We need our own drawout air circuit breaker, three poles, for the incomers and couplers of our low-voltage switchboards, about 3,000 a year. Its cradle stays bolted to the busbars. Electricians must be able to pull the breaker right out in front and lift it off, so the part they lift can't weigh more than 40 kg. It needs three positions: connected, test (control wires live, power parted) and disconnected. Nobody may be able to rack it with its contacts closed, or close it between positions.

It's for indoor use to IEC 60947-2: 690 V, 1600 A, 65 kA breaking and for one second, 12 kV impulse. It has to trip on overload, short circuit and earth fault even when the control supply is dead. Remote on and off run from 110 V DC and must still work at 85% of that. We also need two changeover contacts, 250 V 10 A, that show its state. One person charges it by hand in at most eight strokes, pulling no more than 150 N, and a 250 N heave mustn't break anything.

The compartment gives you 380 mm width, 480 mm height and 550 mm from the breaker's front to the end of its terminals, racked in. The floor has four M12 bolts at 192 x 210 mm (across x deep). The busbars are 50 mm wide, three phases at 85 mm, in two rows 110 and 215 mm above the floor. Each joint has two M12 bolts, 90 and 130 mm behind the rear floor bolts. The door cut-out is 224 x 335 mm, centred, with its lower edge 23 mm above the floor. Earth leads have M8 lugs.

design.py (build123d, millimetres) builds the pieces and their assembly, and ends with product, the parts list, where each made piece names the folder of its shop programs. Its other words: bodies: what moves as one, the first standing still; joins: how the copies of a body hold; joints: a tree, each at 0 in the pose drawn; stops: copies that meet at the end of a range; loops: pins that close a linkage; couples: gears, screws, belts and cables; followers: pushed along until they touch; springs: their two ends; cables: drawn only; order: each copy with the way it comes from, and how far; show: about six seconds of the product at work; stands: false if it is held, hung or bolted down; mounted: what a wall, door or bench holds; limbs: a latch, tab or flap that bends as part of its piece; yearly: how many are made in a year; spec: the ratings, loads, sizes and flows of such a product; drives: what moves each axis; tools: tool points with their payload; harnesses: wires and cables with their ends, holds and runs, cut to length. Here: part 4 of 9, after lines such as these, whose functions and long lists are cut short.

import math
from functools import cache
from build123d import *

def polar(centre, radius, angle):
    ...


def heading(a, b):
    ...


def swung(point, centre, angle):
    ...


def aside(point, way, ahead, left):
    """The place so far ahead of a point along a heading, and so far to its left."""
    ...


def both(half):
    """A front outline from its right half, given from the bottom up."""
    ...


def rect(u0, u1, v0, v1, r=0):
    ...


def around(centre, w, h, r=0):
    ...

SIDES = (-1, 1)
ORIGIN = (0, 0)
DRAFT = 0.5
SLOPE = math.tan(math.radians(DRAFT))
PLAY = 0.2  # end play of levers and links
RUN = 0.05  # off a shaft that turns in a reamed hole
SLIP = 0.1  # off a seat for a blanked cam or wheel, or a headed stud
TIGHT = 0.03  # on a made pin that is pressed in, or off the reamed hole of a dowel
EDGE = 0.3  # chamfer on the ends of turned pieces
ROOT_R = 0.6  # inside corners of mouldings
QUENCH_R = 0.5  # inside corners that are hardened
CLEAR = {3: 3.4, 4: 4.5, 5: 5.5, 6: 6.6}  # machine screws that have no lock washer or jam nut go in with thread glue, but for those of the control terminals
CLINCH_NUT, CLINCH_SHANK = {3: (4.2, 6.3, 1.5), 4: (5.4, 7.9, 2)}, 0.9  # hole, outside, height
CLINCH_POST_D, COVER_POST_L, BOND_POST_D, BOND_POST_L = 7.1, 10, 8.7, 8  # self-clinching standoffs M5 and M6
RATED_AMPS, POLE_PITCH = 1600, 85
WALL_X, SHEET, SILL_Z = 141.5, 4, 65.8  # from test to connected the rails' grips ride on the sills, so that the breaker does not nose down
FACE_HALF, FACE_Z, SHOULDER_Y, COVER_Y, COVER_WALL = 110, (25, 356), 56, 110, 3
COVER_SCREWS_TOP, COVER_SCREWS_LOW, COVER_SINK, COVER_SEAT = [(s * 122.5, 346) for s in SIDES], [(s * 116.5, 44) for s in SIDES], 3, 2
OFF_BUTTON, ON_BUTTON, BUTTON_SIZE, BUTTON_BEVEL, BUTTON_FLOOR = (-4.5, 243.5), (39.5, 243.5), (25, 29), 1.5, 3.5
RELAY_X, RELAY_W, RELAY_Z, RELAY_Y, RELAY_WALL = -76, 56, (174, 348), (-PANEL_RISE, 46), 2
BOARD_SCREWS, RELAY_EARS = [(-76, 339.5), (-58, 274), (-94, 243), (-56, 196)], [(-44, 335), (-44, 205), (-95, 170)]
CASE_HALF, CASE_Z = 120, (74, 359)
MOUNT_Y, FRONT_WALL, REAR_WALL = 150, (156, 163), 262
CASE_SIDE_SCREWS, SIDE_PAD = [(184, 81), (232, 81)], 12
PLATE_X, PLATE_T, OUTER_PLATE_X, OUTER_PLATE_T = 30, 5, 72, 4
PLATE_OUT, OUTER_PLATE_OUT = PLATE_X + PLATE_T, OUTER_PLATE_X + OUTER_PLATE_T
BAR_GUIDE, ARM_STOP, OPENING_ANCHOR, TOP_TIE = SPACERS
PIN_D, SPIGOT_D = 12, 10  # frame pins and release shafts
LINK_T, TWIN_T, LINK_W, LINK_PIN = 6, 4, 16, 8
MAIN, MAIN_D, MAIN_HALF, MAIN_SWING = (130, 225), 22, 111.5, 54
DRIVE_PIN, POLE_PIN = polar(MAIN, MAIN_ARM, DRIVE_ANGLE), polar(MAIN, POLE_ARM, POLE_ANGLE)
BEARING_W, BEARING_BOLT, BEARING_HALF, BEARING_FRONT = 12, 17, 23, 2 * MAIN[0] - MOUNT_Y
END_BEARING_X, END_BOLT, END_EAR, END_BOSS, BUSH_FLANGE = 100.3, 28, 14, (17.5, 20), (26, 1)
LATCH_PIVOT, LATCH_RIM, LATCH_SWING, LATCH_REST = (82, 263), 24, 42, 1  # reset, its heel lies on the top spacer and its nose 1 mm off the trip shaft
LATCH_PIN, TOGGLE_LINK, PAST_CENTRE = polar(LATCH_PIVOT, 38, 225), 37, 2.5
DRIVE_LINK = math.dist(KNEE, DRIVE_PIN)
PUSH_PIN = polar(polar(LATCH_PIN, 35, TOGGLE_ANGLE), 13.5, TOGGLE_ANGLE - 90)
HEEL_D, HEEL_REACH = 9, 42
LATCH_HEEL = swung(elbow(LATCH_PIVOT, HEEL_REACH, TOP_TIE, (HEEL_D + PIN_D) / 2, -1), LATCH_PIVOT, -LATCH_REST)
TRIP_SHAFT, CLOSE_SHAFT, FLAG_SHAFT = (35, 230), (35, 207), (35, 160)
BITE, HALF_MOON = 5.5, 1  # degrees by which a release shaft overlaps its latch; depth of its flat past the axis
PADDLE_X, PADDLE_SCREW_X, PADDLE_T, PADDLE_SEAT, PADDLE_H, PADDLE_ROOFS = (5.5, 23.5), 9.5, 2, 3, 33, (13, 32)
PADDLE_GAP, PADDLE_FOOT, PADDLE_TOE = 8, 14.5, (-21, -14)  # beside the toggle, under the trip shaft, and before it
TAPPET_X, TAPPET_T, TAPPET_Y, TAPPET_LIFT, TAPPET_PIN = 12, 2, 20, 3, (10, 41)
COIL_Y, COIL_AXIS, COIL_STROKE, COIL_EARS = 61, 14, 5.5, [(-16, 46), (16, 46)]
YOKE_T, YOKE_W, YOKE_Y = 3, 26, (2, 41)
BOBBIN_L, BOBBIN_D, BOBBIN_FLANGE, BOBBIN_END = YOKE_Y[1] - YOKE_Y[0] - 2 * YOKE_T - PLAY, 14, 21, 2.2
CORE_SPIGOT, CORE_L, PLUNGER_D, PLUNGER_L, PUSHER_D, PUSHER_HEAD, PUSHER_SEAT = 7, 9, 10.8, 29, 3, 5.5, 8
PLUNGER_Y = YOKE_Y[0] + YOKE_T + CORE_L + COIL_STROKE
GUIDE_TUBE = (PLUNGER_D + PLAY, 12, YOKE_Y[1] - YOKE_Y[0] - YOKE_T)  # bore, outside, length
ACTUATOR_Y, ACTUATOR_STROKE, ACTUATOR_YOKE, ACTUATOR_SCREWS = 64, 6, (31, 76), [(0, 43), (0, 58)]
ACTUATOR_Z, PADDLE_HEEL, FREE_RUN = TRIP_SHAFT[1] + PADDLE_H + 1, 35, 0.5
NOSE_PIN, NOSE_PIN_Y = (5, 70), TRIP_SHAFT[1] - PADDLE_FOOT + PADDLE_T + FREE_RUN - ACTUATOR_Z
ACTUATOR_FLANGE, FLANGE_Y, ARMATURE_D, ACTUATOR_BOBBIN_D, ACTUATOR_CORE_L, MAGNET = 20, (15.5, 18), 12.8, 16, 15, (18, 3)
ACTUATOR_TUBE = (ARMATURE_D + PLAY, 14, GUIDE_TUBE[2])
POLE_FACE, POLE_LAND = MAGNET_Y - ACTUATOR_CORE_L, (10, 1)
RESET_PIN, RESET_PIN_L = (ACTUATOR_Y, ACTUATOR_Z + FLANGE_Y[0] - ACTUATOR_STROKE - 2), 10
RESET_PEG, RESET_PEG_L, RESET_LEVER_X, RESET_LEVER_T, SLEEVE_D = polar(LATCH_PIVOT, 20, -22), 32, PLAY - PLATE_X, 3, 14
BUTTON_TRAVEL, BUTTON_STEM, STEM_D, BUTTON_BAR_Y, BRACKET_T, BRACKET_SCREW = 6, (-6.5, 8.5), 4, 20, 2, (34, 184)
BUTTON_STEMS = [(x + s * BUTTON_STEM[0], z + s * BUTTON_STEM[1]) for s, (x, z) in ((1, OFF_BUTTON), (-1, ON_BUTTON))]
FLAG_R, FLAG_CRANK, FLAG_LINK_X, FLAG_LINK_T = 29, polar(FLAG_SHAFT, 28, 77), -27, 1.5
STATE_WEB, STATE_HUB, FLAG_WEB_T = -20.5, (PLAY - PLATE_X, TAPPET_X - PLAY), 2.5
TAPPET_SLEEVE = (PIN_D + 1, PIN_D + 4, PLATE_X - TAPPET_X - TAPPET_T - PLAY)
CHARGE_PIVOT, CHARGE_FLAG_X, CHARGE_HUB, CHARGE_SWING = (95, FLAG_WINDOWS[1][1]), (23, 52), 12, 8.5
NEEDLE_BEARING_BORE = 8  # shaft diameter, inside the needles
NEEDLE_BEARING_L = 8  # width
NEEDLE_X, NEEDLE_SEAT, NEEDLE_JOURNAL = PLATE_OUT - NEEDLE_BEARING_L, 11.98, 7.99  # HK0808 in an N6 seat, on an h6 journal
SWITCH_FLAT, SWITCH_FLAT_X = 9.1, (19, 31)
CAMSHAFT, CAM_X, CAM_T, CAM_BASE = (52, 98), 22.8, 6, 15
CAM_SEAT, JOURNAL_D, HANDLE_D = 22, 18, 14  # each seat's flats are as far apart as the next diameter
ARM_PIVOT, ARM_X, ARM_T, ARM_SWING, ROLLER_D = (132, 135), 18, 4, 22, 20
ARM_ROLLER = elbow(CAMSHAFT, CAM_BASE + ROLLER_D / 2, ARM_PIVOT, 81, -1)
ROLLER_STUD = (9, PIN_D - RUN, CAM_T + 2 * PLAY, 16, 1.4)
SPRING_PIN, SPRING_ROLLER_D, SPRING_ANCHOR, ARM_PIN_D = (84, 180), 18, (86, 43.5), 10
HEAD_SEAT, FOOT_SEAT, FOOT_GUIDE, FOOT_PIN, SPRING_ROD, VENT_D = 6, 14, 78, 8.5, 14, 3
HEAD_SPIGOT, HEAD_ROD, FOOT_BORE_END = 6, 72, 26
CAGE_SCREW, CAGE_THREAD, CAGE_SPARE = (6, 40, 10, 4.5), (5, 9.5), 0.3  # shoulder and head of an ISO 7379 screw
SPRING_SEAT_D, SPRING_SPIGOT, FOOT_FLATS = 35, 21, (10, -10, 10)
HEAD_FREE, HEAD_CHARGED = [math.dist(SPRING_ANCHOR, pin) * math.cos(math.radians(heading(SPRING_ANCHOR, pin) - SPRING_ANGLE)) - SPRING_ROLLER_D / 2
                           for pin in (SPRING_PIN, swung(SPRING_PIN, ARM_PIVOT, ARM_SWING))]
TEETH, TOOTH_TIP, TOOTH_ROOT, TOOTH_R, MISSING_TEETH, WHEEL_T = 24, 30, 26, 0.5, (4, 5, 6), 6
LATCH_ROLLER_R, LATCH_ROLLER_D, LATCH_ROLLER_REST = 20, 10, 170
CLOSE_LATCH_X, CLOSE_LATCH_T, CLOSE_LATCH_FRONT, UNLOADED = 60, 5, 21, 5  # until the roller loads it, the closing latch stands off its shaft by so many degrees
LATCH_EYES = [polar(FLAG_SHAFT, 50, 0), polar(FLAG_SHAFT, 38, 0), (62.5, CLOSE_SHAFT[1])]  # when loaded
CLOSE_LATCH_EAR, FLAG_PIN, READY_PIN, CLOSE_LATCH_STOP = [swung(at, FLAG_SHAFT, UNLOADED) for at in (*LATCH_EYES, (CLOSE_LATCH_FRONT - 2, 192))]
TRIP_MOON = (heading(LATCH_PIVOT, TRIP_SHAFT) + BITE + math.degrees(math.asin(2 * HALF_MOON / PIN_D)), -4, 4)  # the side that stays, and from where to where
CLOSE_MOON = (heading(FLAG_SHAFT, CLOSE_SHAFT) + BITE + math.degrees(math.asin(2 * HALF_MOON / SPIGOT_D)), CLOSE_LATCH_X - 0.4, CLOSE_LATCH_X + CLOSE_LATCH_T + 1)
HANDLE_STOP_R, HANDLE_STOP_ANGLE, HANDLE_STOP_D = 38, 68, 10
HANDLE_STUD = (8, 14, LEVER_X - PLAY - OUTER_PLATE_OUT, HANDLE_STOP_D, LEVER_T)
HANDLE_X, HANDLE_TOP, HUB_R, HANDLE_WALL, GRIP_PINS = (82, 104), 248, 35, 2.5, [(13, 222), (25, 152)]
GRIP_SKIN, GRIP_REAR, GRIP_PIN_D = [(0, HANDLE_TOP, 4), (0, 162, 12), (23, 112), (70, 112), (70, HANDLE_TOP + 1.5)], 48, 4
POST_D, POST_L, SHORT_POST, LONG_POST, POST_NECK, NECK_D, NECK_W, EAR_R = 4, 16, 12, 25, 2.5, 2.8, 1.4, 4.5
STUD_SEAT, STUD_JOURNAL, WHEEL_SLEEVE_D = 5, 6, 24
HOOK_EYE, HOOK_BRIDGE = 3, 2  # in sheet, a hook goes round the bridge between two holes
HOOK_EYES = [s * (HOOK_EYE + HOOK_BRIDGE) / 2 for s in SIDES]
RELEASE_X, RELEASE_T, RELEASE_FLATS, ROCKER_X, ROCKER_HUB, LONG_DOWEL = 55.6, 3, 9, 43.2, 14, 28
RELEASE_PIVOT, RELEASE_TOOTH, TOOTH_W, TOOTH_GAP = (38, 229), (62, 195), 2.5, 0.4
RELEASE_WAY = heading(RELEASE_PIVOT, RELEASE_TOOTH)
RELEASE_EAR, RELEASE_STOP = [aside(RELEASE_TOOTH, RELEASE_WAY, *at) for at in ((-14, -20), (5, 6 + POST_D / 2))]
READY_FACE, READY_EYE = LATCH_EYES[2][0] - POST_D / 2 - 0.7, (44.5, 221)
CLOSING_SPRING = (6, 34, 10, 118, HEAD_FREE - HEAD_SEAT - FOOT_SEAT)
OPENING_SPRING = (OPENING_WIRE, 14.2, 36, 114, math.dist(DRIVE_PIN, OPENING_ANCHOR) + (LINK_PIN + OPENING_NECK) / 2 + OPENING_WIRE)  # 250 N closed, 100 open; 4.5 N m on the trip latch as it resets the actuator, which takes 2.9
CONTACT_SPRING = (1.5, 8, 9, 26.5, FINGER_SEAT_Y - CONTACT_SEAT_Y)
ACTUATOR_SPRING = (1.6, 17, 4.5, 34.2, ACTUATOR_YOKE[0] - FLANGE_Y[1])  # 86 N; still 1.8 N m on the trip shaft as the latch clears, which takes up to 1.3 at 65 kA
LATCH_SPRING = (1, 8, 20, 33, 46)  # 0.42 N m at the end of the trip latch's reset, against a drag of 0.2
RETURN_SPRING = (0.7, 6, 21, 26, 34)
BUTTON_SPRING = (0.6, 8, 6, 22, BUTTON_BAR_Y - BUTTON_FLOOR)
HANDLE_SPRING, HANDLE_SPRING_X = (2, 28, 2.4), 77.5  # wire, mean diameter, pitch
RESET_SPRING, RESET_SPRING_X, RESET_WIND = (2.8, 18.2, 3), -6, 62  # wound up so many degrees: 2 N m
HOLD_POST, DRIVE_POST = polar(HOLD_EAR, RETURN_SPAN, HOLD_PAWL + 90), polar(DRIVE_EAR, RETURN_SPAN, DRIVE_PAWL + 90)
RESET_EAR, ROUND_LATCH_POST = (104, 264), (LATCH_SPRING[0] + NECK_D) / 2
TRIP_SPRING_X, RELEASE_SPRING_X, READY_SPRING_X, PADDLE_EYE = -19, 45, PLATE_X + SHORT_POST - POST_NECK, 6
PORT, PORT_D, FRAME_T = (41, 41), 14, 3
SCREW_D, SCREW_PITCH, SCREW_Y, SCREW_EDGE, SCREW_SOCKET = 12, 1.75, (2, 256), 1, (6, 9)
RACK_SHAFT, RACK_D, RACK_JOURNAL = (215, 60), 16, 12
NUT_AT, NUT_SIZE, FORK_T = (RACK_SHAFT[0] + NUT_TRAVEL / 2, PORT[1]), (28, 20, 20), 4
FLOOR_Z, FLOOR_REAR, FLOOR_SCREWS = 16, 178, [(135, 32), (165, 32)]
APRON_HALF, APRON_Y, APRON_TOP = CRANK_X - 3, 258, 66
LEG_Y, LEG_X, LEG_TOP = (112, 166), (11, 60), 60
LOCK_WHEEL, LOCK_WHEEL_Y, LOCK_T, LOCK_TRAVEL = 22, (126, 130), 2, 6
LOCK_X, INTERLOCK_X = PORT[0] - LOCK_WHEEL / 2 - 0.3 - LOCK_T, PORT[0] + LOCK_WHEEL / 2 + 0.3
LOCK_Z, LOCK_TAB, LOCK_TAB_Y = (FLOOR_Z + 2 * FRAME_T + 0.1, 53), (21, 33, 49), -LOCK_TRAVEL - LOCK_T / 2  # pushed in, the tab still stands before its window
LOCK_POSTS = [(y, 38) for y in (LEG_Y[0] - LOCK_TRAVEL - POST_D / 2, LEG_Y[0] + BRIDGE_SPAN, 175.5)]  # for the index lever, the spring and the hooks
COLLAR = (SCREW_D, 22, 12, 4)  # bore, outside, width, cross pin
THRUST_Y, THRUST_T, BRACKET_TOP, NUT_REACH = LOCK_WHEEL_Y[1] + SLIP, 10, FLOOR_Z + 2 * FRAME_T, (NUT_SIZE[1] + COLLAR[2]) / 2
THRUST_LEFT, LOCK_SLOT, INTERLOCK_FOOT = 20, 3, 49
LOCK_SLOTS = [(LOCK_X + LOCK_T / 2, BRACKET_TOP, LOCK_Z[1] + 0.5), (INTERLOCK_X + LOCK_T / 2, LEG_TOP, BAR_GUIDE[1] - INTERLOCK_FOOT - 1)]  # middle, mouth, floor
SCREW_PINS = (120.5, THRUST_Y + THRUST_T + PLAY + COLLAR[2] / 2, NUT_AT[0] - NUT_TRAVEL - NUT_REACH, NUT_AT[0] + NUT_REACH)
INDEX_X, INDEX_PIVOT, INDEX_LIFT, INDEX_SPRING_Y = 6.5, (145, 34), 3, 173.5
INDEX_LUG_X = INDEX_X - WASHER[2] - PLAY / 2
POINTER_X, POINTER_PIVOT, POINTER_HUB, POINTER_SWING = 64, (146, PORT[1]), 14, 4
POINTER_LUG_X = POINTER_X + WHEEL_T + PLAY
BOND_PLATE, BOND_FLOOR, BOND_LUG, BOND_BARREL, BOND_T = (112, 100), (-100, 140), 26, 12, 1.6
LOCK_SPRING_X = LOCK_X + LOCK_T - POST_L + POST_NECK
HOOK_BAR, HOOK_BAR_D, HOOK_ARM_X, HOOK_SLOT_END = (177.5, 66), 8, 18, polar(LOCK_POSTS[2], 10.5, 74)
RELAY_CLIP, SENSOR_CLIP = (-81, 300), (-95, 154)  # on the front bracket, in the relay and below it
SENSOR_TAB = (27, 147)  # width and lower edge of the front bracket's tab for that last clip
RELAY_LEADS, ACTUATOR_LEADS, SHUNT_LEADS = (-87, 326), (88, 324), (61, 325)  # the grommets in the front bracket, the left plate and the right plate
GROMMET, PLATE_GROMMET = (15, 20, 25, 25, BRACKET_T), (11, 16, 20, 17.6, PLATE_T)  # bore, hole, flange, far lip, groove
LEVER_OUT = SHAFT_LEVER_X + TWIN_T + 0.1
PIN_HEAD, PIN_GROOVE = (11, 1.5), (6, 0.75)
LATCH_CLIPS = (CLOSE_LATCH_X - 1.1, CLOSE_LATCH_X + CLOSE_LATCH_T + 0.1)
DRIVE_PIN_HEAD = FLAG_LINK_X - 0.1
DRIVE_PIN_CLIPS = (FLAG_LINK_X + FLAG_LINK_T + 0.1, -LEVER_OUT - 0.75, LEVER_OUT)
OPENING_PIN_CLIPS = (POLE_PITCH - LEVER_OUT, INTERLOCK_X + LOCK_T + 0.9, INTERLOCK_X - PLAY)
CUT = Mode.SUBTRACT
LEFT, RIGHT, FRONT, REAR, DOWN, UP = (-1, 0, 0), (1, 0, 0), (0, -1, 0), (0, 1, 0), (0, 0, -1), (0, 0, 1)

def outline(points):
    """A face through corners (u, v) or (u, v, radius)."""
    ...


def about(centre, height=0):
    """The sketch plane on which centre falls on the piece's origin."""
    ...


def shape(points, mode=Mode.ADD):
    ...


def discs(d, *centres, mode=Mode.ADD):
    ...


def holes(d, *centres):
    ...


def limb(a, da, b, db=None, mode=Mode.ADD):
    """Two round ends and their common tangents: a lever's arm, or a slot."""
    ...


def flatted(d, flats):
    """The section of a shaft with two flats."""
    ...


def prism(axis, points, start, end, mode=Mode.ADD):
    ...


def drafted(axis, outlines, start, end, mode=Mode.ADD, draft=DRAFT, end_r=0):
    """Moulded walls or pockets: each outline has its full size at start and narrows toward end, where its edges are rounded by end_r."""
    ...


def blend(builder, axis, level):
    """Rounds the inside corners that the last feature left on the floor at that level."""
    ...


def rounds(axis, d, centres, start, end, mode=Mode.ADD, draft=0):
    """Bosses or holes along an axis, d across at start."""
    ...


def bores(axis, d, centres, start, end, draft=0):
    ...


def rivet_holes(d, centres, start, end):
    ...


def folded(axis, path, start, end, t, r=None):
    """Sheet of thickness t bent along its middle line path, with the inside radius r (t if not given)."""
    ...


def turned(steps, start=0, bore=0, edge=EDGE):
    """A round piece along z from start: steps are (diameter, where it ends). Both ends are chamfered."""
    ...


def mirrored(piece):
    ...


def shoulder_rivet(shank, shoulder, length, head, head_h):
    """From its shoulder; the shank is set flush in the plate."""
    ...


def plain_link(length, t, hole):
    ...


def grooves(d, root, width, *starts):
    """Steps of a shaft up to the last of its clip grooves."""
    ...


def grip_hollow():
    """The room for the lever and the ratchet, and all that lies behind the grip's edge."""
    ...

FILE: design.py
def grip_moulding():
    """A channel, open to the rear, with a drum that hides the ratchet."""
    with BuildPart() as grip:
        prism("x", GRIP_SKIN, *HANDLE_X)
        rounds("x", 2 * HUB_R, [CAMSHAFT], *HANDLE_X)
        drafted("y", [rect(*HANDLE_X, 50, 260)], 50, -1, Mode.INTERSECT)
        add(grip_hollow(), mode=CUT)
    return grip.part


def make_handle_grip():
    with BuildPart() as grip:
        add(grip_moulding())
        bores("x", GRIP_PIN_D, GRIP_PINS, *HANDLE_X)
    return grip.part


def handle_spring_legs():
    """Where the two legs leave the coil, and their lengths: one bears on the stop stud, the other on the lever's post."""
    wire, mean, _ = HANDLE_SPRING
    post = DRIVE_POST
    start = HANDLE_STOP_ANGLE + math.degrees(math.acos((mean + wire + HANDLE_STUD[1]) / 2 / HANDLE_STOP_R))
    end = heading(CAMSHAFT, post) - math.degrees(math.acos((mean + wire + POST_D) / 2 / math.dist(CAMSHAFT, post)))
    return start, end + 3 * 360, 38, 43


def torsion_spring(wire, mean, pitch, start, end, first_leg, last_leg):
    with BuildPart() as spring:
        coil = Edge.make_helix(pitch, pitch * (end - start) / 360, mean / 2).rotate(Axis.Z, start)
        tips = coil @ 0 + polar(ORIGIN, first_leg, start - 90), coil @ 1 + polar(ORIGIN, last_leg, end + 90)
        path = Wire([Edge.make_line(tips[0], coil @ 0), coil, Edge.make_line(coil @ 1, tips[1])])
        with BuildSketch(Plane(path @ 0, z_dir=path % 0)):
            Circle(wire / 2)
        sweep(path=path)
    return spring.part


def make_handle_spring():
    return torsion_spring(*HANDLE_SPRING, *handle_spring_legs())


def reset_spring_legs():
    """One leg bears under the trip latch's peg, the other under the reset lever's pin."""
    wire, mean, _ = RESET_SPRING
    start, end = [heading(LATCH_PIVOT, pin) + s * math.degrees(math.acos((mean + wire + POST_D) / 2 / math.dist(LATCH_PIVOT, pin))) for s, pin in ((1, RESET_PEG), (-1, RESET_PIN))]
    return start, end + 6 * 360, 20, 19


def make_reset_spring():
    """Left hand."""
    with BuildPart() as spring:
        add(torsion_spring(*RESET_SPRING, *reset_spring_legs()).mirror(Plane.XY))
    return spring.part


@cache
def make_right_charge_arm():
    with BuildPart() as arm:
        with BuildSketch(Plane.YZ):
            limb(ARM_PIVOT, 34, ARM_ROLLER, 22)
            limb(ARM_PIVOT, 33, SPRING_PIN, 22)
            limb(ARM_PIVOT, 32, PUSH_PIN, 20)
            limb(SPRING_PIN, 19, PUSH_PIN)
            limb(ARM_PIVOT, 16, polar(ARM_STOP, 8 + PIN_D / 2, heading(ARM_PIVOT, ARM_STOP) + 120))  # the heel bears the discharged spring
            holes(PIN_D, ARM_PIVOT)
            holes(ARM_PIN_D - TIGHT, SPRING_PIN, PUSH_PIN)
        extrude(amount=ARM_T)
        rivet_holes(ROLLER_STUD[0], [ARM_ROLLER], 0, ARM_T)
    return arm.part


def make_left_charge_arm():
    return mirrored(make_right_charge_arm())


@cache
def make_cam_roller():
    with BuildPart() as roller:
        turned([(ROLLER_D, CAM_T)], bore=PIN_D)
    return roller.part


@cache
def make_roller_stud():
    return shoulder_rivet(*ROLLER_STUD)


def make_spring_roller():
    with BuildPart() as roller:
        turned([(SPRING_ROLLER_D, ARM_X - PLAY)], PLAY - ARM_X, ARM_PIN_D + RUN)
    return roller.part


def make_spring_head():
    """Its face pushes the charge arm's roller; its rod slides in the spring foot, where a shoulder screw keeps the strut caged for fitting."""
    shoulder, length, across, _ = CAGE_SCREW
    with BuildPart() as head:
        turned([(SPRING_SEAT_D, HEAD_SEAT), (SPRING_SPIGOT, HEAD_SEAT + HEAD_SPIGOT), (SPRING_ROD - RUN, HEAD_SEAT + HEAD_ROD)])
        fillet([wire.edge() for step in head.faces().filter_by(Axis.Z) for wire in step.inner_wires()], QUENCH_R)
        bores("z", CLEAR[shoulder], [ORIGIN], 0, HEAD_SEAT + HEAD_ROD)
        bores("z", across + 2 * PLAY, [ORIGIN], 0, HEAD_FREE + CAGE_SPARE - FOOT_BORE_END - length)
    return head.part


def make_spring_foot():
    across, *ends = FOOT_FLATS
    with BuildPart() as foot:
        turned([(SPRING_SEAT_D, FOOT_SEAT), (SPRING_SPIGOT, FOOT_SEAT + FOOT_GUIDE)], ends[0])
        for s in SIDES:
            prism("z", rect(s * across / 2, s * 20, -20, 20), *ends, CUT)
        bores("z", SPRING_ROD, [ORIGIN], FOOT_SEAT + FOOT_GUIDE, FOOT_BORE_END)
        bores("z", CAGE_THREAD[0], [ORIGIN], FOOT_BORE_END, FOOT_BORE_END - CAGE_THREAD[1] - 1.5)
        bores("x", PIN_D, [(s * FOOT_PIN, 0) for s in SIDES], -20, 20)
        bores("x", VENT_D, [(0, FOOT_BORE_END + 2)], 0, 20)  # vents the guide
    return foot.part


def coil_spring(wire, outside, coils, free, fitted):
    with BuildPart() as spring:
        with BuildSketch():
            Circle(outside / 2)
            Circle(outside / 2 - wire, mode=CUT)
        extrude(amount=fitted)
    return spring.part


def tension_spring(wire, outside, coils, free, fitted):
    """Its coils as a tube, and at each end a full loop raised from the last coil."""
    mean = outside - wire
    with BuildPart() as spring:
        turned([(outside, fitted / 2)], mean - wire / 4, outside - 2 * wire, 0)
        with BuildLine(Plane.XZ) as loop:
            Line((mean / 2, mean), (mean / 2, mean / 2))
            CenterArc((0, mean / 2), mean / 2, 0, -225)
        with BuildSketch(Plane.XY.offset(mean)):
            discs(wire - 0.02, (mean / 2, 0))
        sweep(path=loop.line)
        split(bisect_by=Plane.XY)  # the loops end at the fitted length
        mirror(about=Plane.XY.offset(fitted / 2))
    return spring.part


def make_closing_spring():
    return coil_spring(*CLOSING_SPRING)


def make_opening_spring():
    return tension_spring(*OPENING_SPRING)


@cache
def make_contact_spring():
    return coil_spring(*CONTACT_SPRING)


@cache
def make_return_spring():
    return tension_spring(*RETURN_SPRING)


def make_latch_spring():
    return tension_spring(*LATCH_SPRING)


@cache
def make_button_spring():
    return coil_spring(*BUTTON_SPRING)


def make_trip_latch():
    """Its nose rests on the trip shaft; as the links reset, its rim turns that shaft aside until the nose has passed. Its heel ends the reset, and its peg carries the reset lever along."""
    out = heading(LATCH_PIVOT, TRIP_SHAFT)
    rest = polar(TRIP_SHAFT, PIN_D / 2, out + 90)
    nose = polar(rest, PLAY, out)
    with BuildPart() as latch:
        with BuildSketch(about(LATCH_PIVOT)):
            with BuildLine():
                tail = swung(nose, LATCH_PIVOT, LATCH_RIM)
                ThreePointArc(nose, swung(nose, LATCH_PIVOT, LATCH_RIM / 2), tail)
                Polyline(tail, polar(rest, -55, out), nose)
            make_face()
            limb(LATCH_PIVOT, 24, LATCH_PIN, 18)
            limb(LATCH_PIVOT, 14, LATCH_HEEL, HEEL_D)
            shape([LATCH_PIVOT, RESET_PEG, RESET_EAR])
            for a, b in ((LATCH_PIVOT, RESET_EAR), (LATCH_PIVOT, RESET_PEG), (RESET_EAR, RESET_PEG)):
                limb(a, 2 * EAR_R, b)
            holes(PIN_D, LATCH_PIVOT)
            holes(LINK_PIN + 0.1, LATCH_PIN)
            holes(POST_D, RESET_EAR, RESET_PEG)
        extrude(amount=LINK_T, dir=UP)
    return latch.part


def make_reset_lever():
    """Its spring holds its tail on the trip latch's peg. Its pin has the plunger back on the core after 21 degrees, before the toggle folds; then the spring gives."""
    reach = math.dist(LATCH_PIVOT, RESET_PEG)
    with BuildPart() as lever:
        with BuildSketch(about(LATCH_PIVOT)):
            discs(SLEEVE_D + 7, LATCH_PIVOT)
            limb(LATCH_PIVOT, 2 * EAR_R, RESET_PIN)
            limb(LATCH_PIVOT, 6, polar(LATCH_PIVOT, reach + 1, heading(LATCH_PIVOT, RESET_PEG) + math.degrees(math.asin((6 + POST_D) / 2 / reach))))
            holes(SLEEVE_D + PLAY, LATCH_PIVOT)
            holes(POST_D, RESET_PIN)
        extrude(amount=RESET_LEVER_T)
    return lever.part


@cache
def make_toggle_link():
    return plain_link(TOGGLE_LINK, TWIN_T, LINK_PIN - TIGHT)


def make_drive_link():
    return plain_link(DRIVE_LINK, LINK_T, LINK_PIN + SLIP)


def half_moon(keep, x0, x1):
    """The flat that lets a latch pass."""
    extrude(Plane.XZ.rotated((0, 0, keep)) * outline(rect(-PIN_D, HALF_MOON, x0, x1, QUENCH_R)), amount=PIN_D, both=True, mode=CUT)


def make_trip_shaft():
    with BuildPart() as shaft:
        turned([(NEEDLE_JOURNAL, PLAY - NEEDLE_X), (PIN_D, NEEDLE_X - PLAY), (NEEDLE_JOURNAL, PLATE_OUT - PLAY)], PLAY - PLATE_OUT)
        half_moon(*TRIP_MOON)
        for s in SIDES:  # the paddle's seats
            prism("z", rect(-8, -PADDLE_SEAT, -8, 8), s * (PADDLE_X[0] - SLIP), s * (PADDLE_X[1] + SLIP), CUT)
        bores("x", 4, [(0, s * PADDLE_SCREW_X) for s in SIDES], -8, 8)
    return shaft.part


def make_closing_shaft():
    """Runs on needles, so that only its half moon rubs: 0.45 N m turn it, of the 0.7 that the closing coil gives at 85% of its voltage."""
    with BuildPart() as shaft:
        turned([(NEEDLE_JOURNAL, RELEASE_X), (PIN_D, CLOSE_MOON[1]), (SPIGOT_D - RUN, OUTER_PLATE_OUT - NEEDLE_BEARING_L - PLAY), (NEEDLE_JOURNAL, OUTER_PLATE_OUT - PLAY)], NEEDLE_X + PLAY)
        half_moon(*CLOSE_MOON)
        for s in SIDES:
            prism("z", rect(-8, 8, s * RELEASE_FLATS / 2, s * 8), RELEASE_X, RELEASE_X + RELEASE_T, CUT)
    return shaft.part


def by_tooth(*points):
    """Corners given from the release lever's tooth: along the closing pawl, and across it."""
    return [(*aside(RELEASE_TOOTH, RELEASE_WAY, ahead, left), *radius) for ahead, left, *radius in points]


def make_release_lever():
    """The closing pawl pushes its tooth; lifted, it passes into the pocket beside it."""
    half = TOOTH_W / 2
    with BuildPart() as lever:
        with BuildSketch(about(CLOSE_SHAFT)):
            discs(18, CLOSE_SHAFT)
            shape(by_tooth((-26, -23.5), (-18, -27, 5), (9.5, -28, 6), (11, 6, 3), (-4, 6, 1), (-4, half), (0, half), (0, -half), (5.5, -half, 1), (3.5, -21.5, 2), (-7, -19, 5), (-20, -10)))
            with Locations(CLOSE_SHAFT):
                add(flatted(PIN_D + SLIP, RELEASE_FLATS + SLIP), mode=CUT)
            holes(POST_D, RELEASE_EAR)
        extrude(amount=RELEASE_T)
    return lever.part


def make_closing_pawl():
    """Couples the release paddle to the closing shaft only when the breaker is ready to close.

    The trip paddle lifts it by its nose (OFF, shunt trip, lock plate), the opening pin by its tail (closed), and the closing latch by its back (not charged).
    Once lifted it drops in again only after the paddle is let go, so that a standing command closes once.
    """
    (y, z), half, nose = RELEASE_PIVOT, TOOTH_W / 2, TRIP_SHAFT[1] - PADDLE_FOOT + PADDLE_T + 0.5
    tail = swung(DRIVE_PIN, MAIN, -MAIN_SWING)[1] - LINK_PIN / 2 - 1
    with BuildPart() as pawl:
        with BuildSketch(about(RELEASE_PIVOT)):
            shape([(12, nose, 0.5), (y + 7, nose), *by_tooth((-15, -0.5, 10), (-8, -4, 10), (-TOOTH_GAP, -4, 1), (-TOOTH_GAP, half), (-5.5, half)), (READY_FACE, 202), (READY_FACE, 214, 1),
                   (53.5, 224.5, 2.5), (78, 222, 6), (99, tail - 5.5, 8), (DRIVE_PIN[0] + 6, tail - 4, 1), (DRIVE_PIN[0] + 6, tail, 1), (101.5, tail, 3), (80, 229, 10), (y, z + 6.5, 8), (12, nose + 4, 2)])
            discs(2 * EAR_R, READY_EYE)
            holes(STUD_SEAT, RELEASE_PIVOT)
            holes(POST_D, READY_EYE)
        extrude(amount=RELEASE_T)
    return pawl.part


def make_release_paddle():
    """Rocks on the closing shaft and carries the closing pawl. The ON button pushes its upright, the closing coil its roof."""
    face, front, roof, wall, pivot = RELEASE_X - PLAY, -PADDLE_SEAT - PADDLE_T, PADDLE_ROOFS[1], 3, (RELEASE_PIVOT[0] - CLOSE_SHAFT[0], RELEASE_PIVOT[1] - CLOSE_SHAFT[1])
    rim = [(roof, PADDLE_H - wall), (roof, PADDLE_H), (front, PADDLE_H, 2), (front, 0)]
    with BuildPart() as paddle:
        drafted("z", [[*rim, (front + wall, 0), (front + wall, PADDLE_H - wall, 1)]], face, ROCKER_X)
        drafted("z", [[(front + 1, 0), (3.5, 0), (3.5, 18, 2), (9, 20, 2), (roof - 2, PADDLE_H - 2), (front + 1, PADDLE_H - 2)]], face, face - wall)
        rounds("z", 11, [pivot], face, face - WHEEL_T, draft=DRAFT)
        rounds("z", ROCKER_HUB, [ORIGIN], face, PLATE_OUT + PLAY, draft=DRAFT)
        bores("z", STUD_JOURNAL + PLAY, [pivot], face, face - WHEEL_T)
        hub_bore(NEEDLE_BEARING_BORE, PLATE_OUT + PLAY, face)
    return paddle.part


def make_trip_paddle():
    """An upright each side of the trip latch: the OFF button pushes the left one, the shunt trip the right one's roof. The actuator strikes its heel; the tappet lifts its foot, whose toe reaches under the closing pawl."""
    y, foot, roof, (inner, outer) = -PADDLE_SEAT - PADDLE_T / 2, PADDLE_T / 2 - PADDLE_FOOT, PADDLE_H - PADDLE_T / 2, PADDLE_X
    with BuildPart() as paddle:
        for s, reach in zip(SIDES, PADDLE_ROOFS):
            folded("x", [(y, -8), (y, roof), (reach, roof)], s * PADDLE_GAP, s * outer, PADDLE_T)
            prism("y", rect(s * inner, s * outer, -8, 6), y - PADDLE_T / 2, -PADDLE_SEAT)
        prism("y", rect(-outer, outer, -10, -6), y - PADDLE_T / 2, -PADDLE_SEAT)
        folded("x", [(y, -6), (y, foot), (PADDLE_HEEL, foot)], -outer, -PADDLE_GAP, PADDLE_T)
        folded("x", [(y, -6), (y, foot), (PADDLE_TOE[0], foot)], PADDLE_T - PADDLE_GAP, outer, PADDLE_T)
        prism("z", rect(outer, RELEASE_X + RELEASE_T + 0.5, *PADDLE_TOE), -PADDLE_FOOT, PADDLE_T - PADDLE_FOOT)
        bores("y", CLEAR[4], [(s * PADDLE_SCREW_X, 0) for s in SIDES], -8, 0)
        bores("z", HOOK_EYE, [(TRIP_SPRING_X, PADDLE_EYE + u) for u in HOOK_EYES], PADDLE_H - PADDLE_T, PADDLE_H)
    return paddle.part


def make_trip_tappet():
    """Rides on the lock plate's pin: while the plate is in, it holds the trip shaft turned, so that the contacts can't close between positions."""
    ramp = -math.degrees(math.atan(TAPPET_LIFT / LOCK_TRAVEL))
    touch, top = polar(TAPPET_PIN, POST_D / 2, ramp + 90), (TAPPET_Y, TRIP_SHAFT[1] - PADDLE_FOOT - 4)
    toe, heel = polar(touch, -5, ramp), polar(touch, 12, ramp)
    with BuildPart() as tappet:
        with BuildSketch(about(FLAG_SHAFT)):
            shape([(*toe, 1.5), (*heel, 3), (50, 86), (40, 94)])
            limb(CAMSHAFT, 12, FLAG_SHAFT)
            limb(FLAG_SHAFT, 12, (TAPPET_Y, 190), 8)
            limb((TAPPET_Y, 188), 8, top)
            for (y, z), d in ((CAMSHAFT, CAM_SEAT), (FLAG_SHAFT, PIN_D)):
                limb((y, z), d + 9, (y, z - TAPPET_LIFT))
                limb((y, z), d + 2 * PLAY, (y, z - TAPPET_LIFT), mode=CUT)
        extrude(amount=TAPPET_T)
    return tappet.part


def make_tappet_sleeve():
    return make_ring(*TAPPET_SLEEVE)


@cache
def make_coil_yoke():
    """Closes the flux round the coil, whose pin pushes toward -y; two ears run on beside its upper leg."""
    (low, high), mid, (ear, ear_y) = (YOKE_Y[0] + YOKE_T / 2, YOKE_Y[1] - YOKE_T / 2), YOKE_T / 2, COIL_EARS[1]
    top, leg = COIL_AXIS + 9.5, 8.5
    with BuildPart() as yoke:
        with BuildSketch():
            shape(both([(YOKE_W / 2, low + 5), (YOKE_W / 2, 26, 2), (ear + 4.5, 33, 2), (ear + 4.5, ear_y + 5.5, 3), (leg + YOKE_T, ear_y + 5.5, 3), (leg + YOKE_T, high - 6)]))
            holes(CLEAR[4], *COIL_EARS)
        extrude(amount=YOKE_T)
        folded("x", [(low, top - mid), (low, mid), (low + 6, mid)], -YOKE_W / 2, YOKE_W / 2, YOKE_T, mid)
        folded("x", [(high - 7, mid), (high, mid), (high, top)], -leg, leg, YOKE_T, mid)
        bores("y", CORE_SPIGOT, [(0, COIL_AXIS)], YOKE_Y[0], YOKE_Y[0] + YOKE_T)
        bores("y", GUIDE_TUBE[1] + SLIP, [(0, COIL_AXIS)], YOKE_Y[1] - YOKE_T, YOKE_Y[1])
    return yoke.part


def round_bobbin(bore, d):
    """Its flanges thin toward the rim, so that they leave the mould."""
    rim = BOBBIN_FLANGE / 2
    half = [(d / 2, 0, 0), (d / 2, BOBBIN_END - 1.5, EDGE), (rim, BOBBIN_END - 1.3, 0), (rim, BOBBIN_END - 0.2, 0), (d / 2, BOBBIN_END, EDGE)]
    with BuildPart() as bobbin:
        with BuildSketch(Plane.XZ):
            shape([ORIGIN, *half, *[(x, BOBBIN_L - z, r) for x, z, r in reversed(half)], (0, BOBBIN_L)])
        revolve(axis=Axis.Z)
        for mouth in (0, BOBBIN_L):
            bores("z", bore + SLIP, [ORIGIN], BOBBIN_L / 2, mouth, -DRAFT)
    return bobbin.part


def round_winding(d):
    rim, start, end = (BOBBIN_FLANGE - PLAY) / 2, BOBBIN_END, BOBBIN_L - BOBBIN_END
    with BuildPart() as winding:
        with BuildSketch(Plane.XZ):
            shape([(d / 2, start, EDGE), (rim, start), (rim, end), (d / 2, end, EDGE)])
        revolve(axis=Axis.Z)
    return winding.part


@cache
def make_coil_bobbin():
    return round_bobbin(GUIDE_TUBE[1], BOBBIN_D)


@cache
def make_release_winding():
    return round_winding(BOBBIN_D)


@cache
def make_coil_core():
    with BuildPart() as core:
        turned([(CORE_SPIGOT + TIGHT, 0), (PLUNGER_D, CORE_L)], -YOKE_T, PUSHER_D + PLAY)
    return core.part


@cache
def make_guide_tube():
    return make_ring(*GUIDE_TUBE)


@cache
def make_coil_plunger():
    with BuildPart() as plunger:
        turned([(PLUNGER_D, PLUNGER_L)])
        bores("z", PUSHER_D - TIGHT, [ORIGIN], 0, PUSHER_SEAT + 1)
    return plunger.part


@cache
def make_coil_pusher():
    """Brass, so that it takes no flux; its head keeps the plunger in the coil."""
    with BuildPart() as pusher:
        turned([(PUSHER_HEAD, YOKE_Y[0]), (PUSHER_D, PLUNGER_Y + PUSHER_SEAT)])
    return pusher.part


def make_actuator_yoke():
    """Leads the magnet's flux from its upper leg round to the plunger, which passes through the lower one."""
    low, high, mid, top = ACTUATOR_YOKE[0] + YOKE_T / 2, ACTUATOR_YOKE[1] - YOKE_T / 2, YOKE_T / 2, COIL_AXIS + BOBBIN_FLANGE / 2
    with BuildPart() as yoke:
        folded("x", [(low, top), (low, mid), (high, mid), (high, top)], -YOKE_W / 2, YOKE_W / 2, YOKE_T, mid)
        bores("y", ACTUATOR_TUBE[1] + TIGHT, [(0, COIL_AXIS)], ACTUATOR_YOKE[0], ACTUATOR_YOKE[0] + YOKE_T)
        bores("z", 3, ACTUATOR_SCREWS, 0, YOKE_T)
    return yoke.part


def make_actuator_bobbin():
    return round_bobbin(ACTUATOR_TUBE[1], ACTUATOR_BOBBIN_D)


def make_actuator_winding():
    return round_winding(ACTUATOR_BOBBIN_D)


def make_actuator_tube():
    return make_ring(*ACTUATOR_TUBE)


def make_actuator_core():
    """Its flange takes the magnet's flux, and its land gathers it."""
    with BuildPart() as core:
        turned([POLE_LAND, (ARMATURE_D, ACTUATOR_YOKE[0] + ACTUATOR_TUBE[2] - POLE_FACE), (MAGNET[0], ACTUATOR_CORE_L)])
    return core.part


def make_actuator_plunger():
    """The magnet holds it on the core against its spring. A pulse lets its nose fly onto the trip paddle's heel, where it hardly slides; the reset lever lifts it back by its flange."""
    with BuildPart() as plunger:
        turned([(ACTUATOR_FLANGE, FLANGE_Y[1]), (ARMATURE_D, POLE_FACE)], FLANGE_Y[0])
        bores("z", NOSE_PIN[0] - TIGHT, [ORIGIN], FLANGE_Y[0], NOSE_PIN_Y + NOSE_PIN[1])
    return plunger.part


def make_actuator_spring():
    return coil_spring(*ACTUATOR_SPRING)


def make_closing_latch():
    """Its hook stops the roller of the charged camshaft, which past the cam's crest swings its nose onto the closing shaft. Only then its pins let the charge flag and the closing pawl drop."""
    touch = polar(polar(CAMSHAFT, LATCH_ROLLER_R, LATCH_ROLLER_REST), LATCH_ROLLER_D / 2, LATCH_ROLLER_REST + 65)
    face, top, front = CLOSE_SHAFT[0] - SPIGOT_D / 2, CLOSE_SHAFT[1] + PLAY, CLOSE_LATCH_FRONT
    with BuildPart() as latch:
        with BuildSketch(about(FLAG_SHAFT)) as blank:
            shape([polar(touch, 1.5, LATCH_ROLLER_REST + 155), (*polar(touch, -10, LATCH_ROLLER_REST + 155), 2), (25, 118, 20), (40, 156), (40, 166), (face, 190, 10), (face, top), (front, top - 3, 2),
                   (front, 170, 10), (22, 150, 10), (12, 118, 20), (13, 89, 8), (24, 89, 2)])
            discs(24, FLAG_SHAFT)
            for eye in LATCH_EYES[::2]:
                limb(FLAG_SHAFT, 2 * EAR_R, eye)
            fillet(blank.vertices().sort_by_distance(FLAG_SHAFT)[:5], 2 * QUENCH_R)
            holes(SPIGOT_D, FLAG_SHAFT)
            holes(POST_D, *LATCH_EYES)
        extrude(amount=CLOSE_LATCH_T)
    return latch.part


def make_indication_shaft():
    with BuildPart() as shaft:
        turned([(SPIGOT_D - RUN, -PLATE_X), (PIN_D, PLATE_X), *grooves(SPIGOT_D - RUN, 8, 1.05, *LATCH_CLIPS), (SPIGOT_D - RUN, OUTER_PLATE_X), (6 - RUN, OUTER_PLATE_OUT)], -PLATE_OUT)
    return shaft.part


def hub_bore(shaft, start, end):
    """Two core pins that meet in the middle of the hub."""
    for mouth in (start, end):
        bores("z", shaft + PLAY, [ORIGIN], (start + end) / 2, mouth, -DRAFT)


def make_state_flag():
    """Part of a drum, on a web and a hub."""
    crank, x0, x1 = (FLAG_CRANK[0] - FLAG_SHAFT[0], FLAG_CRANK[1] - FLAG_SHAFT[1]), STATE_WEB, 11.5
    with BuildPart() as flag:
        rounds("z", 2 * FLAG_R, [ORIGIN], x0, x1, draft=DRAFT)
        bores("z", 2 * FLAG_R - 4, [ORIGIN], x1, x0 + FLAG_WEB_T, DRAFT)
        blend(flag, "z", x0 + FLAG_WEB_T)
        drafted("z", [[ORIGIN, *[polar(ORIGIN, 2 * FLAG_R, angle) for angle in (122, 158, 194)]]], x0, x1, Mode.INTERSECT)
        for end in STATE_HUB:
            rounds("z", 17.5, [ORIGIN], x0, end, draft=DRAFT)
        with BuildSketch(Plane.XY.offset(x0)):
            limb(ORIGIN, 16, crank, 9)
        extrude(amount=FLAG_WEB_T)
        rounds("z", 7, [crank], x0, FLAG_LINK_X + FLAG_LINK_T + PLAY, draft=DRAFT)
        blend(flag, "z", x0)
        rounds("z", 4.8, [crank], x0, PLAY - PLATE_X, draft=DRAFT)
        bores("z", 3.6, [crank], x0 + FLAG_WEB_T, FLAG_LINK_X, 3)
        hub_bore(PIN_D, *STATE_HUB)
    return flag.part


def make_charge_flag():
    """Its weight keeps its arm on the closing latch's pin. When the latch takes the charged spring, it drops onto the indication shaft and shows its upper field."""
    (y, z), x0 = CHARGE_PIVOT, PLATE_OUT + PLAY
    reach, pin = y - FLAG_SHAFT[0] + FLAG_R, (FLAG_PIN[0] - y, FLAG_PIN[1] + POST_D / 2 - z)
    rest = swung((FLAG_SHAFT[0] - y, FLAG_SHAFT[1] + SPIGOT_D / 2 - z), ORIGIN, -CHARGE_SWING)
    face, back, root = [[polar(ORIGIN, reach - less, 180 - CHARGE_SWING / 2 + 10 * k) for k in (-1, 0, 1)] for less in (0, 2, 1)]
    with BuildPart() as flag:
        for end in CHARGE_FLAG_X:
            drafted("z", [face + back[::-1]], x0, end)
        drafted("z", [[(0, -4), (pin[0] + 4, pin[1], 3), (pin[0] - 4, pin[1], 3), (*polar(rest, 5, -CHARGE_SWING), 3), (*polar(rest, -6, -CHARGE_SWING), 3), root[1],
                       polar(root[0], 2, heading(*root[:2])), (rest[0], rest[1] + 8, 20), (0, 5)]], x0, x0 + FLAG_WEB_T)
        rounds("z", CHARGE_HUB, [ORIGIN], x0, x0 + WHEEL_T, draft=DRAFT)
        bores("z", STUD_JOURNAL + PLAY, [ORIGIN], x0, x0 + WHEEL_T)
    return flag.part


def make_flag_link():
    end = (math.dist(DRIVE_PIN, FLAG_CRANK), 0)
    with BuildPart() as link:
        with BuildSketch():
            limb(ORIGIN, 14, end, 10)
            holes(LINK_PIN + PLAY, ORIGIN)
            holes(5, end)
        extrude(amount=FLAG_LINK_T)
    return link.part


def make_main_shaft():
    """Each pole's levers stand between two bearings: a link's 13.6 kN at 143 kA bend it with 230 MPa."""
    shoulder = END_BEARING_X - BUSH_FLANGE[1] - SLIP
    with BuildPart() as shaft:
        turned([(JOURNAL_D - SLIP, -shoulder), (MAIN_D - RUN, shoulder), (JOURNAL_D - SLIP, MAIN_HALF)], -MAIN_HALF)
        for s in SIDES:  # flats that release the auxiliary switches when closed
            prism("z", rect(-10, 10, SWITCH_FLAT, 12), *[s * x for x in SWITCH_FLAT_X], CUT)
    return shaft.part

@cache
def make_shaft_lever():
    with BuildPart() as lever:
        with BuildSketch(about(MAIN)):
            discs(MAIN_D + 12, MAIN)
            limb(MAIN, LINK_W, DRIVE_PIN)
            limb(MAIN, LINK_W, POLE_PIN)
            holes(MAIN_D, MAIN)
            holes(LINK_PIN, DRIVE_PIN, POLE_PIN)
        extrude(amount=TWIN_T)
    return lever.part


@cache
def make_bearing_half():
    with BuildPart() as half:
        with BuildSketch():
            shape(rect(0, MOUNT_Y - MAIN[0], -BEARING_HALF, BEARING_HALF))
            holes(MAIN_D, ORIGIN)
        extrude(amount=BEARING_W / 2, both=True)
        bores("x", CLEAR[6], [(s * BEARING_BOLT, 0) for s in SIDES], 0, MOUNT_Y - MAIN[0])
    return half.part


@cache
def make_bearing_cap():
    """Backs the front half of a bearing; its bolts come through both halves of the case from the rear."""
    with BuildPart() as cap:
        prism("z", around(ORIGIN, BEARING_W, 2 * BEARING_HALF), 0, BEARING_W)
        bores("z", 6, [(0, s * BEARING_BOLT) for s in SIDES], 0, BEARING_W)
    return cap.part


@cache
def make_end_bearing():
    """Carries the main shaft's end in a bush, and stands on two bosses of the case."""
    with BuildPart() as bearing:
        with BuildSketch():
            shape(rect(-END_EAR, 0, -END_BOLT - 8, END_BOLT + 8, 1))
            discs(JOURNAL_D + 16, ORIGIN)
            holes(JOURNAL_D + 2, ORIGIN)
        extrude(amount=BEARING_W / 2, both=True)
        bores("x", CLEAR[6], [(s * END_BOLT, 0) for s in SIDES], -END_EAR, 0)
    return bearing.part


def headed_pin(*clips):
    """A link pin from under its head, with a groove at each clip."""
    with BuildPart() as pin:
        turned([(PIN_HEAD[0], 0), *grooves(LINK_PIN - RUN, *PIN_GROOVE, *clips), (LINK_PIN - RUN, clips[-1] + 2.5)], -PIN_HEAD[1])
    return pin.part


@cache
def make_link_pin():
    return headed_pin(2 * LEVER_OUT)


def make_drive_pin():
    return headed_pin(*[x - DRIVE_PIN_HEAD for x in DRIVE_PIN_CLIPS])


def make_opening_pin():
    return headed_pin(*[POLE_PITCH + LEVER_OUT - x for x in OPENING_PIN_CLIPS])


def make_front_bracket():
    """One strip: the bar that guides the buttons, a web on the left plate and the wall that carries the relay, with a tab for the clip on the sensors' leads."""
    bar, web, wall, edge = BUTTON_BAR_Y + BRACKET_T / 2, -PLATE_OUT - BRACKET_T / 2, RELAY_Y[1] + BRACKET_T / 2, RELAY_X - RELAY_W / 2
    with BuildPart() as bracket:
        folded("z", [(54, bar), (web, bar), (web, 30)], 224, 263, BRACKET_T)
        folded("z", [(web, BUTTON_BAR_Y + 6), (web, wall), (edge, wall)], RELAY_Z[0] - 10, RELAY_Z[1], BRACKET_T)
        prism("y", [(edge, SENSOR_TAB[1], 3), (edge + SENSOR_TAB[0], SENSOR_TAB[1], 3), (edge + SENSOR_TAB[0], RELAY_Z[0]), (edge, RELAY_Z[0])], RELAY_Y[1], RELAY_Y[1] + BRACKET_T)
        bores("y", STEM_D + 2 * PLAY, BUTTON_STEMS, BUTTON_BAR_Y, BUTTON_BAR_Y + BRACKET_T)
        bores("y", CLINCH_NUT[3][0], RELAY_EARS, RELAY_Y[1], RELAY_Y[1] + BRACKET_T)
        bores("y", GROMMET[1], [RELAY_LEADS], RELAY_Y[1], RELAY_Y[1] + BRACKET_T)
        bores("y", CLINCH_NUT[4][0], [RELAY_CLIP, SENSOR_CLIP], RELAY_Y[1], RELAY_Y[1] + BRACKET_T)
        bores("x", CLEAR[6], [OPENING_ANCHOR], web - 1, web + 1)
        bores("x", CLEAR[4], [BRACKET_SCREW], web - 1, web + 1)
    return bracket.part


@cache
def make_button():
    """Its skirt slides in the cover's collar; its face stands in the bevelled opening."""
    skirt, shoulder, tip = BUTTON_BAR_Y - BUTTON_TRAVEL, BUTTON_BEVEL + 0.8, TRIP_SHAFT[0] - PADDLE_SEAT - PADDLE_T
    w, h = [size - 0.5 for size in BUTTON_SIZE]
    with BuildPart() as button:
        drafted("y", [around(ORIGIN, w, h, 2.5)], skirt, shoulder, end_r=ROOT_R)
        drafted("y", [around(ORIGIN, w - 2 * BUTTON_BEVEL, h - 2 * BUTTON_BEVEL, 1.5)], shoulder, 0.5, end_r=ROOT_R)
        blend(button, "y", shoulder)
        drafted("y", [around(ORIGIN, w - 4, h - 4, 1)], skirt, BUTTON_FLOOR, CUT, end_r=ROOT_R)
        rounds("y", STEM_D + 2 * SLOPE * (BUTTON_BAR_Y - 1), [BUTTON_STEM], BUTTON_FLOOR, tip, draft=DRAFT)
        blend(button, "y", BUTTON_FLOOR)
        fillet(button.edges().group_by(Axis.Y)[-1], 1.5)
        rounds("y", 5.5, [ORIGIN], BUTTON_FLOOR, 8, draft=1)  # spring guide
        blend(button, "y", BUTTON_FLOOR)
        bores("y", 2.5, [ORIGIN], 8, BUTTON_FLOOR, 1)
    return button.part


# ---------------------------------------------------------------- racking drive


@cache
def make_racking_side():
    with BuildPart() as plate:
        with BuildSketch(about(RACK_SHAFT)):
            shape([(COVER_Y + 10, FLOOR_Z), (242, FLOOR_Z, 3), (244, 30, 3), (267, 55, 3), (267, 90, 3), (COVER_Y + 0.5, 90, 2), (COVER_Y + 0.5, 53), (COVER_Y + FRAME_T + 0.5, 53),
                   (COVER_Y + FRAME_T + 0.5, 23), (COVER_Y + 10, 20)])
            shape([(202, 31, 1.5), (242 - 4, 31, 1.5), (202, 46, 1.5)], CUT)
            holes(RACK_JOURNAL, RACK_SHAFT)
            holes(CLEAR[6], *CASE_SIDE_SCREWS)
            holes(4, *FLOOR_SCREWS)
        extrude(amount=SHEET)
    return plate.part


def make_racking_floor():
    """Its underside is the breaker's earth contact, its apron guards the racking screw, and the two ears take the cover's lower screws."""
    edge, mid, ear = CASE_HALF - FRAME_T / 2, FLOOR_Z + FRAME_T / 2, COVER_Y + FRAME_T / 2
    with BuildPart() as floor:
        folded("y", [(-edge, 42), (-edge, mid), (edge, mid), (edge, 42)], COVER_Y + 13, FLOOR_REAR, FRAME_T)
        prism("z", rect(-112, 112, COVER_Y + 7, COVER_Y + 14), FLOOR_Z, FLOOR_Z + FRAME_T)
        folded("x", [(FLOOR_REAR - 1, mid), (APRON_Y, mid), (APRON_Y, APRON_TOP)], -APRON_HALF, APRON_HALF, FRAME_T)
        prism("y", around(PORT, NUT_SIZE[0] + 4, NUT_SIZE[2] + 4, 3), APRON_Y - FRAME_T, APRON_Y + FRAME_T, CUT)  # lets the nut in
        for s in SIDES:
            folded("x", [(COVER_Y + 9.5, mid), (ear, mid), (ear, 52)], s * 98, s * 124, FRAME_T)
        bores("y", CLINCH_POST_D, COVER_SCREWS_LOW, COVER_Y, COVER_Y + FRAME_T)
        bores("x", CLEAR[4], FLOOR_SCREWS, -CASE_HALF, CASE_HALF)
        bores("z", BOND_POST_D, [BOND_FLOOR], FLOOR_Z, FLOOR_Z + FRAME_T)
    return floor.part


def make_screw_bracket():
    """Its legs carry the racking screw and the lock plate, its lugs the pointer and the index lever."""
    (y0, y1), mid = [y + FRAME_T / 2 for y in LEG_Y], FLOOR_Z + 1.5 * FRAME_T
    lug, index_lug = POINTER_LUG_X + FRAME_T / 2, INDEX_LUG_X - FRAME_T / 2
    with BuildPart() as bracket:
        folded("x", [(y0, LEG_TOP), (y0, mid), (y1, mid), (y1, LEG_TOP)], *LEG_X, FRAME_T)
        folded("y", [(LEG_X[1] - 1, mid), (lug, mid), (lug, 50)], POINTER_PIVOT[0] - 12, POINTER_PIVOT[0] + 12, FRAME_T)
        folded("y", [(LEG_X[0] + 1, mid), (index_lug, mid), (index_lug, 43)], INDEX_PIVOT[0] - 12, INDEX_PIVOT[0] + 12, FRAME_T)
        bores("x", STUD_SEAT, [INDEX_PIVOT], INDEX_LUG_X - FRAME_T, INDEX_LUG_X)
        bores("y", SCREW_D + 0.1, [PORT], LEG_Y[0], LEG_Y[1] + FRAME_T)
        for y in (y0, y1):  # the lock plate's slots run on through the bends
            prism("y", rect(LOCK_X - PLAY, LOCK_X + LOCK_T + PLAY, FLOOR_Z, LOCK_Z[1] + PLAY), y - 9, y + 9, CUT)
        bores("y", HOOK_EYE, [(LOCK_SPRING_X, LOCK_POSTS[1][1] + u) for u in HOOK_EYES], LEG_Y[0], LEG_Y[0] + FRAME_T)
        bores("x", STUD_SEAT, [POINTER_PIVOT], POINTER_LUG_X, POINTER_LUG_X + FRAME_T)
    return bracket.part


def thrust_blank():
    with BuildPart() as block:
        with BuildSketch(about(PORT)):
            shape([(THRUST_LEFT, BRACKET_TOP), (LEG_X[1], BRACKET_TOP), (LEG_X[1], LEG_TOP), (THRUST_LEFT, LEG_TOP, 2)])
            holes(SCREW_D + 1, PORT)
        extrude(amount=THRUST_T)
    return block.part


def make_thrust_block():
    """Takes the screw's 2 kN between the lock wheel and a collar. Its slots back the lock plate and the interlock bar right beside that wheel, so that the crank cannot bend them aside."""
    with BuildPart() as block:
        add(thrust_blank())
        with BuildSketch(about(PORT)):
            for x, mouth, floor in LOCK_SLOTS:
                shape(rect(x - LOCK_SLOT / 2, x + LOCK_SLOT / 2, mouth, floor))
        extrude(amount=THRUST_T, mode=CUT)
    return block.part


def make_racking_stay():
    """Leads the fork's pull from the racking shaft, which lies in its half eye, straight back to the thrust block."""
    foot, way, (lug0, lug1) = FLOOR_Z + FRAME_T, heading(NUT_AT, RACK_SHAFT), [POINTER_PIVOT[0] + s * 12.5 for s in SIDES]
    with BuildPart() as stay:
        with BuildSketch(about(RACK_SHAFT)):
            shape([(LEG_Y[0] + 6, foot), (lug0, foot), (lug0, BRACKET_TOP), (lug1, BRACKET_TOP), (lug1, foot), (192, foot), (192, 45.5, 3), (221, 45.5, 3), (*polar(RACK_SHAFT, -14, way), 1),
                   (*polar(RACK_SHAFT, 14, way), 2), (190, 70, 10), (HOOK_BAR[0] + 5, 62, 2), (HOOK_BAR[0] + 5, 53, 4), (HOOK_BAR[0] - 7, 53, 4), (160, LEG_TOP, 4), (LEG_Y[0], LEG_TOP, 2), (LEG_Y[0], foot + 6)])
            holes(RACK_D + PLAY, RACK_SHAFT)
            holes(11, POINTER_PIVOT)  # lets the pointer's stud in
        extrude(amount=FRAME_T)
    return stay.part


def make_racking_screw():
    key, deep = SCREW_SOCKET
    with BuildPart() as screw:
        turned([(SCREW_D, SCREW_Y[1] - SCREW_Y[0])], edge=SCREW_EDGE)
        with BuildSketch():
            RegularPolygon(key / 2, 6, major_radius=False)  # for the crank handle
        extrude(amount=deep, mode=CUT)
        bores("z", key + 0.1, [ORIGIN], 0, deep + 2)
        bores("y", COLLAR[3], [(0, y - SCREW_Y[0]) for y in SCREW_PINS], -SCREW_D, SCREW_D)
    return screw.part
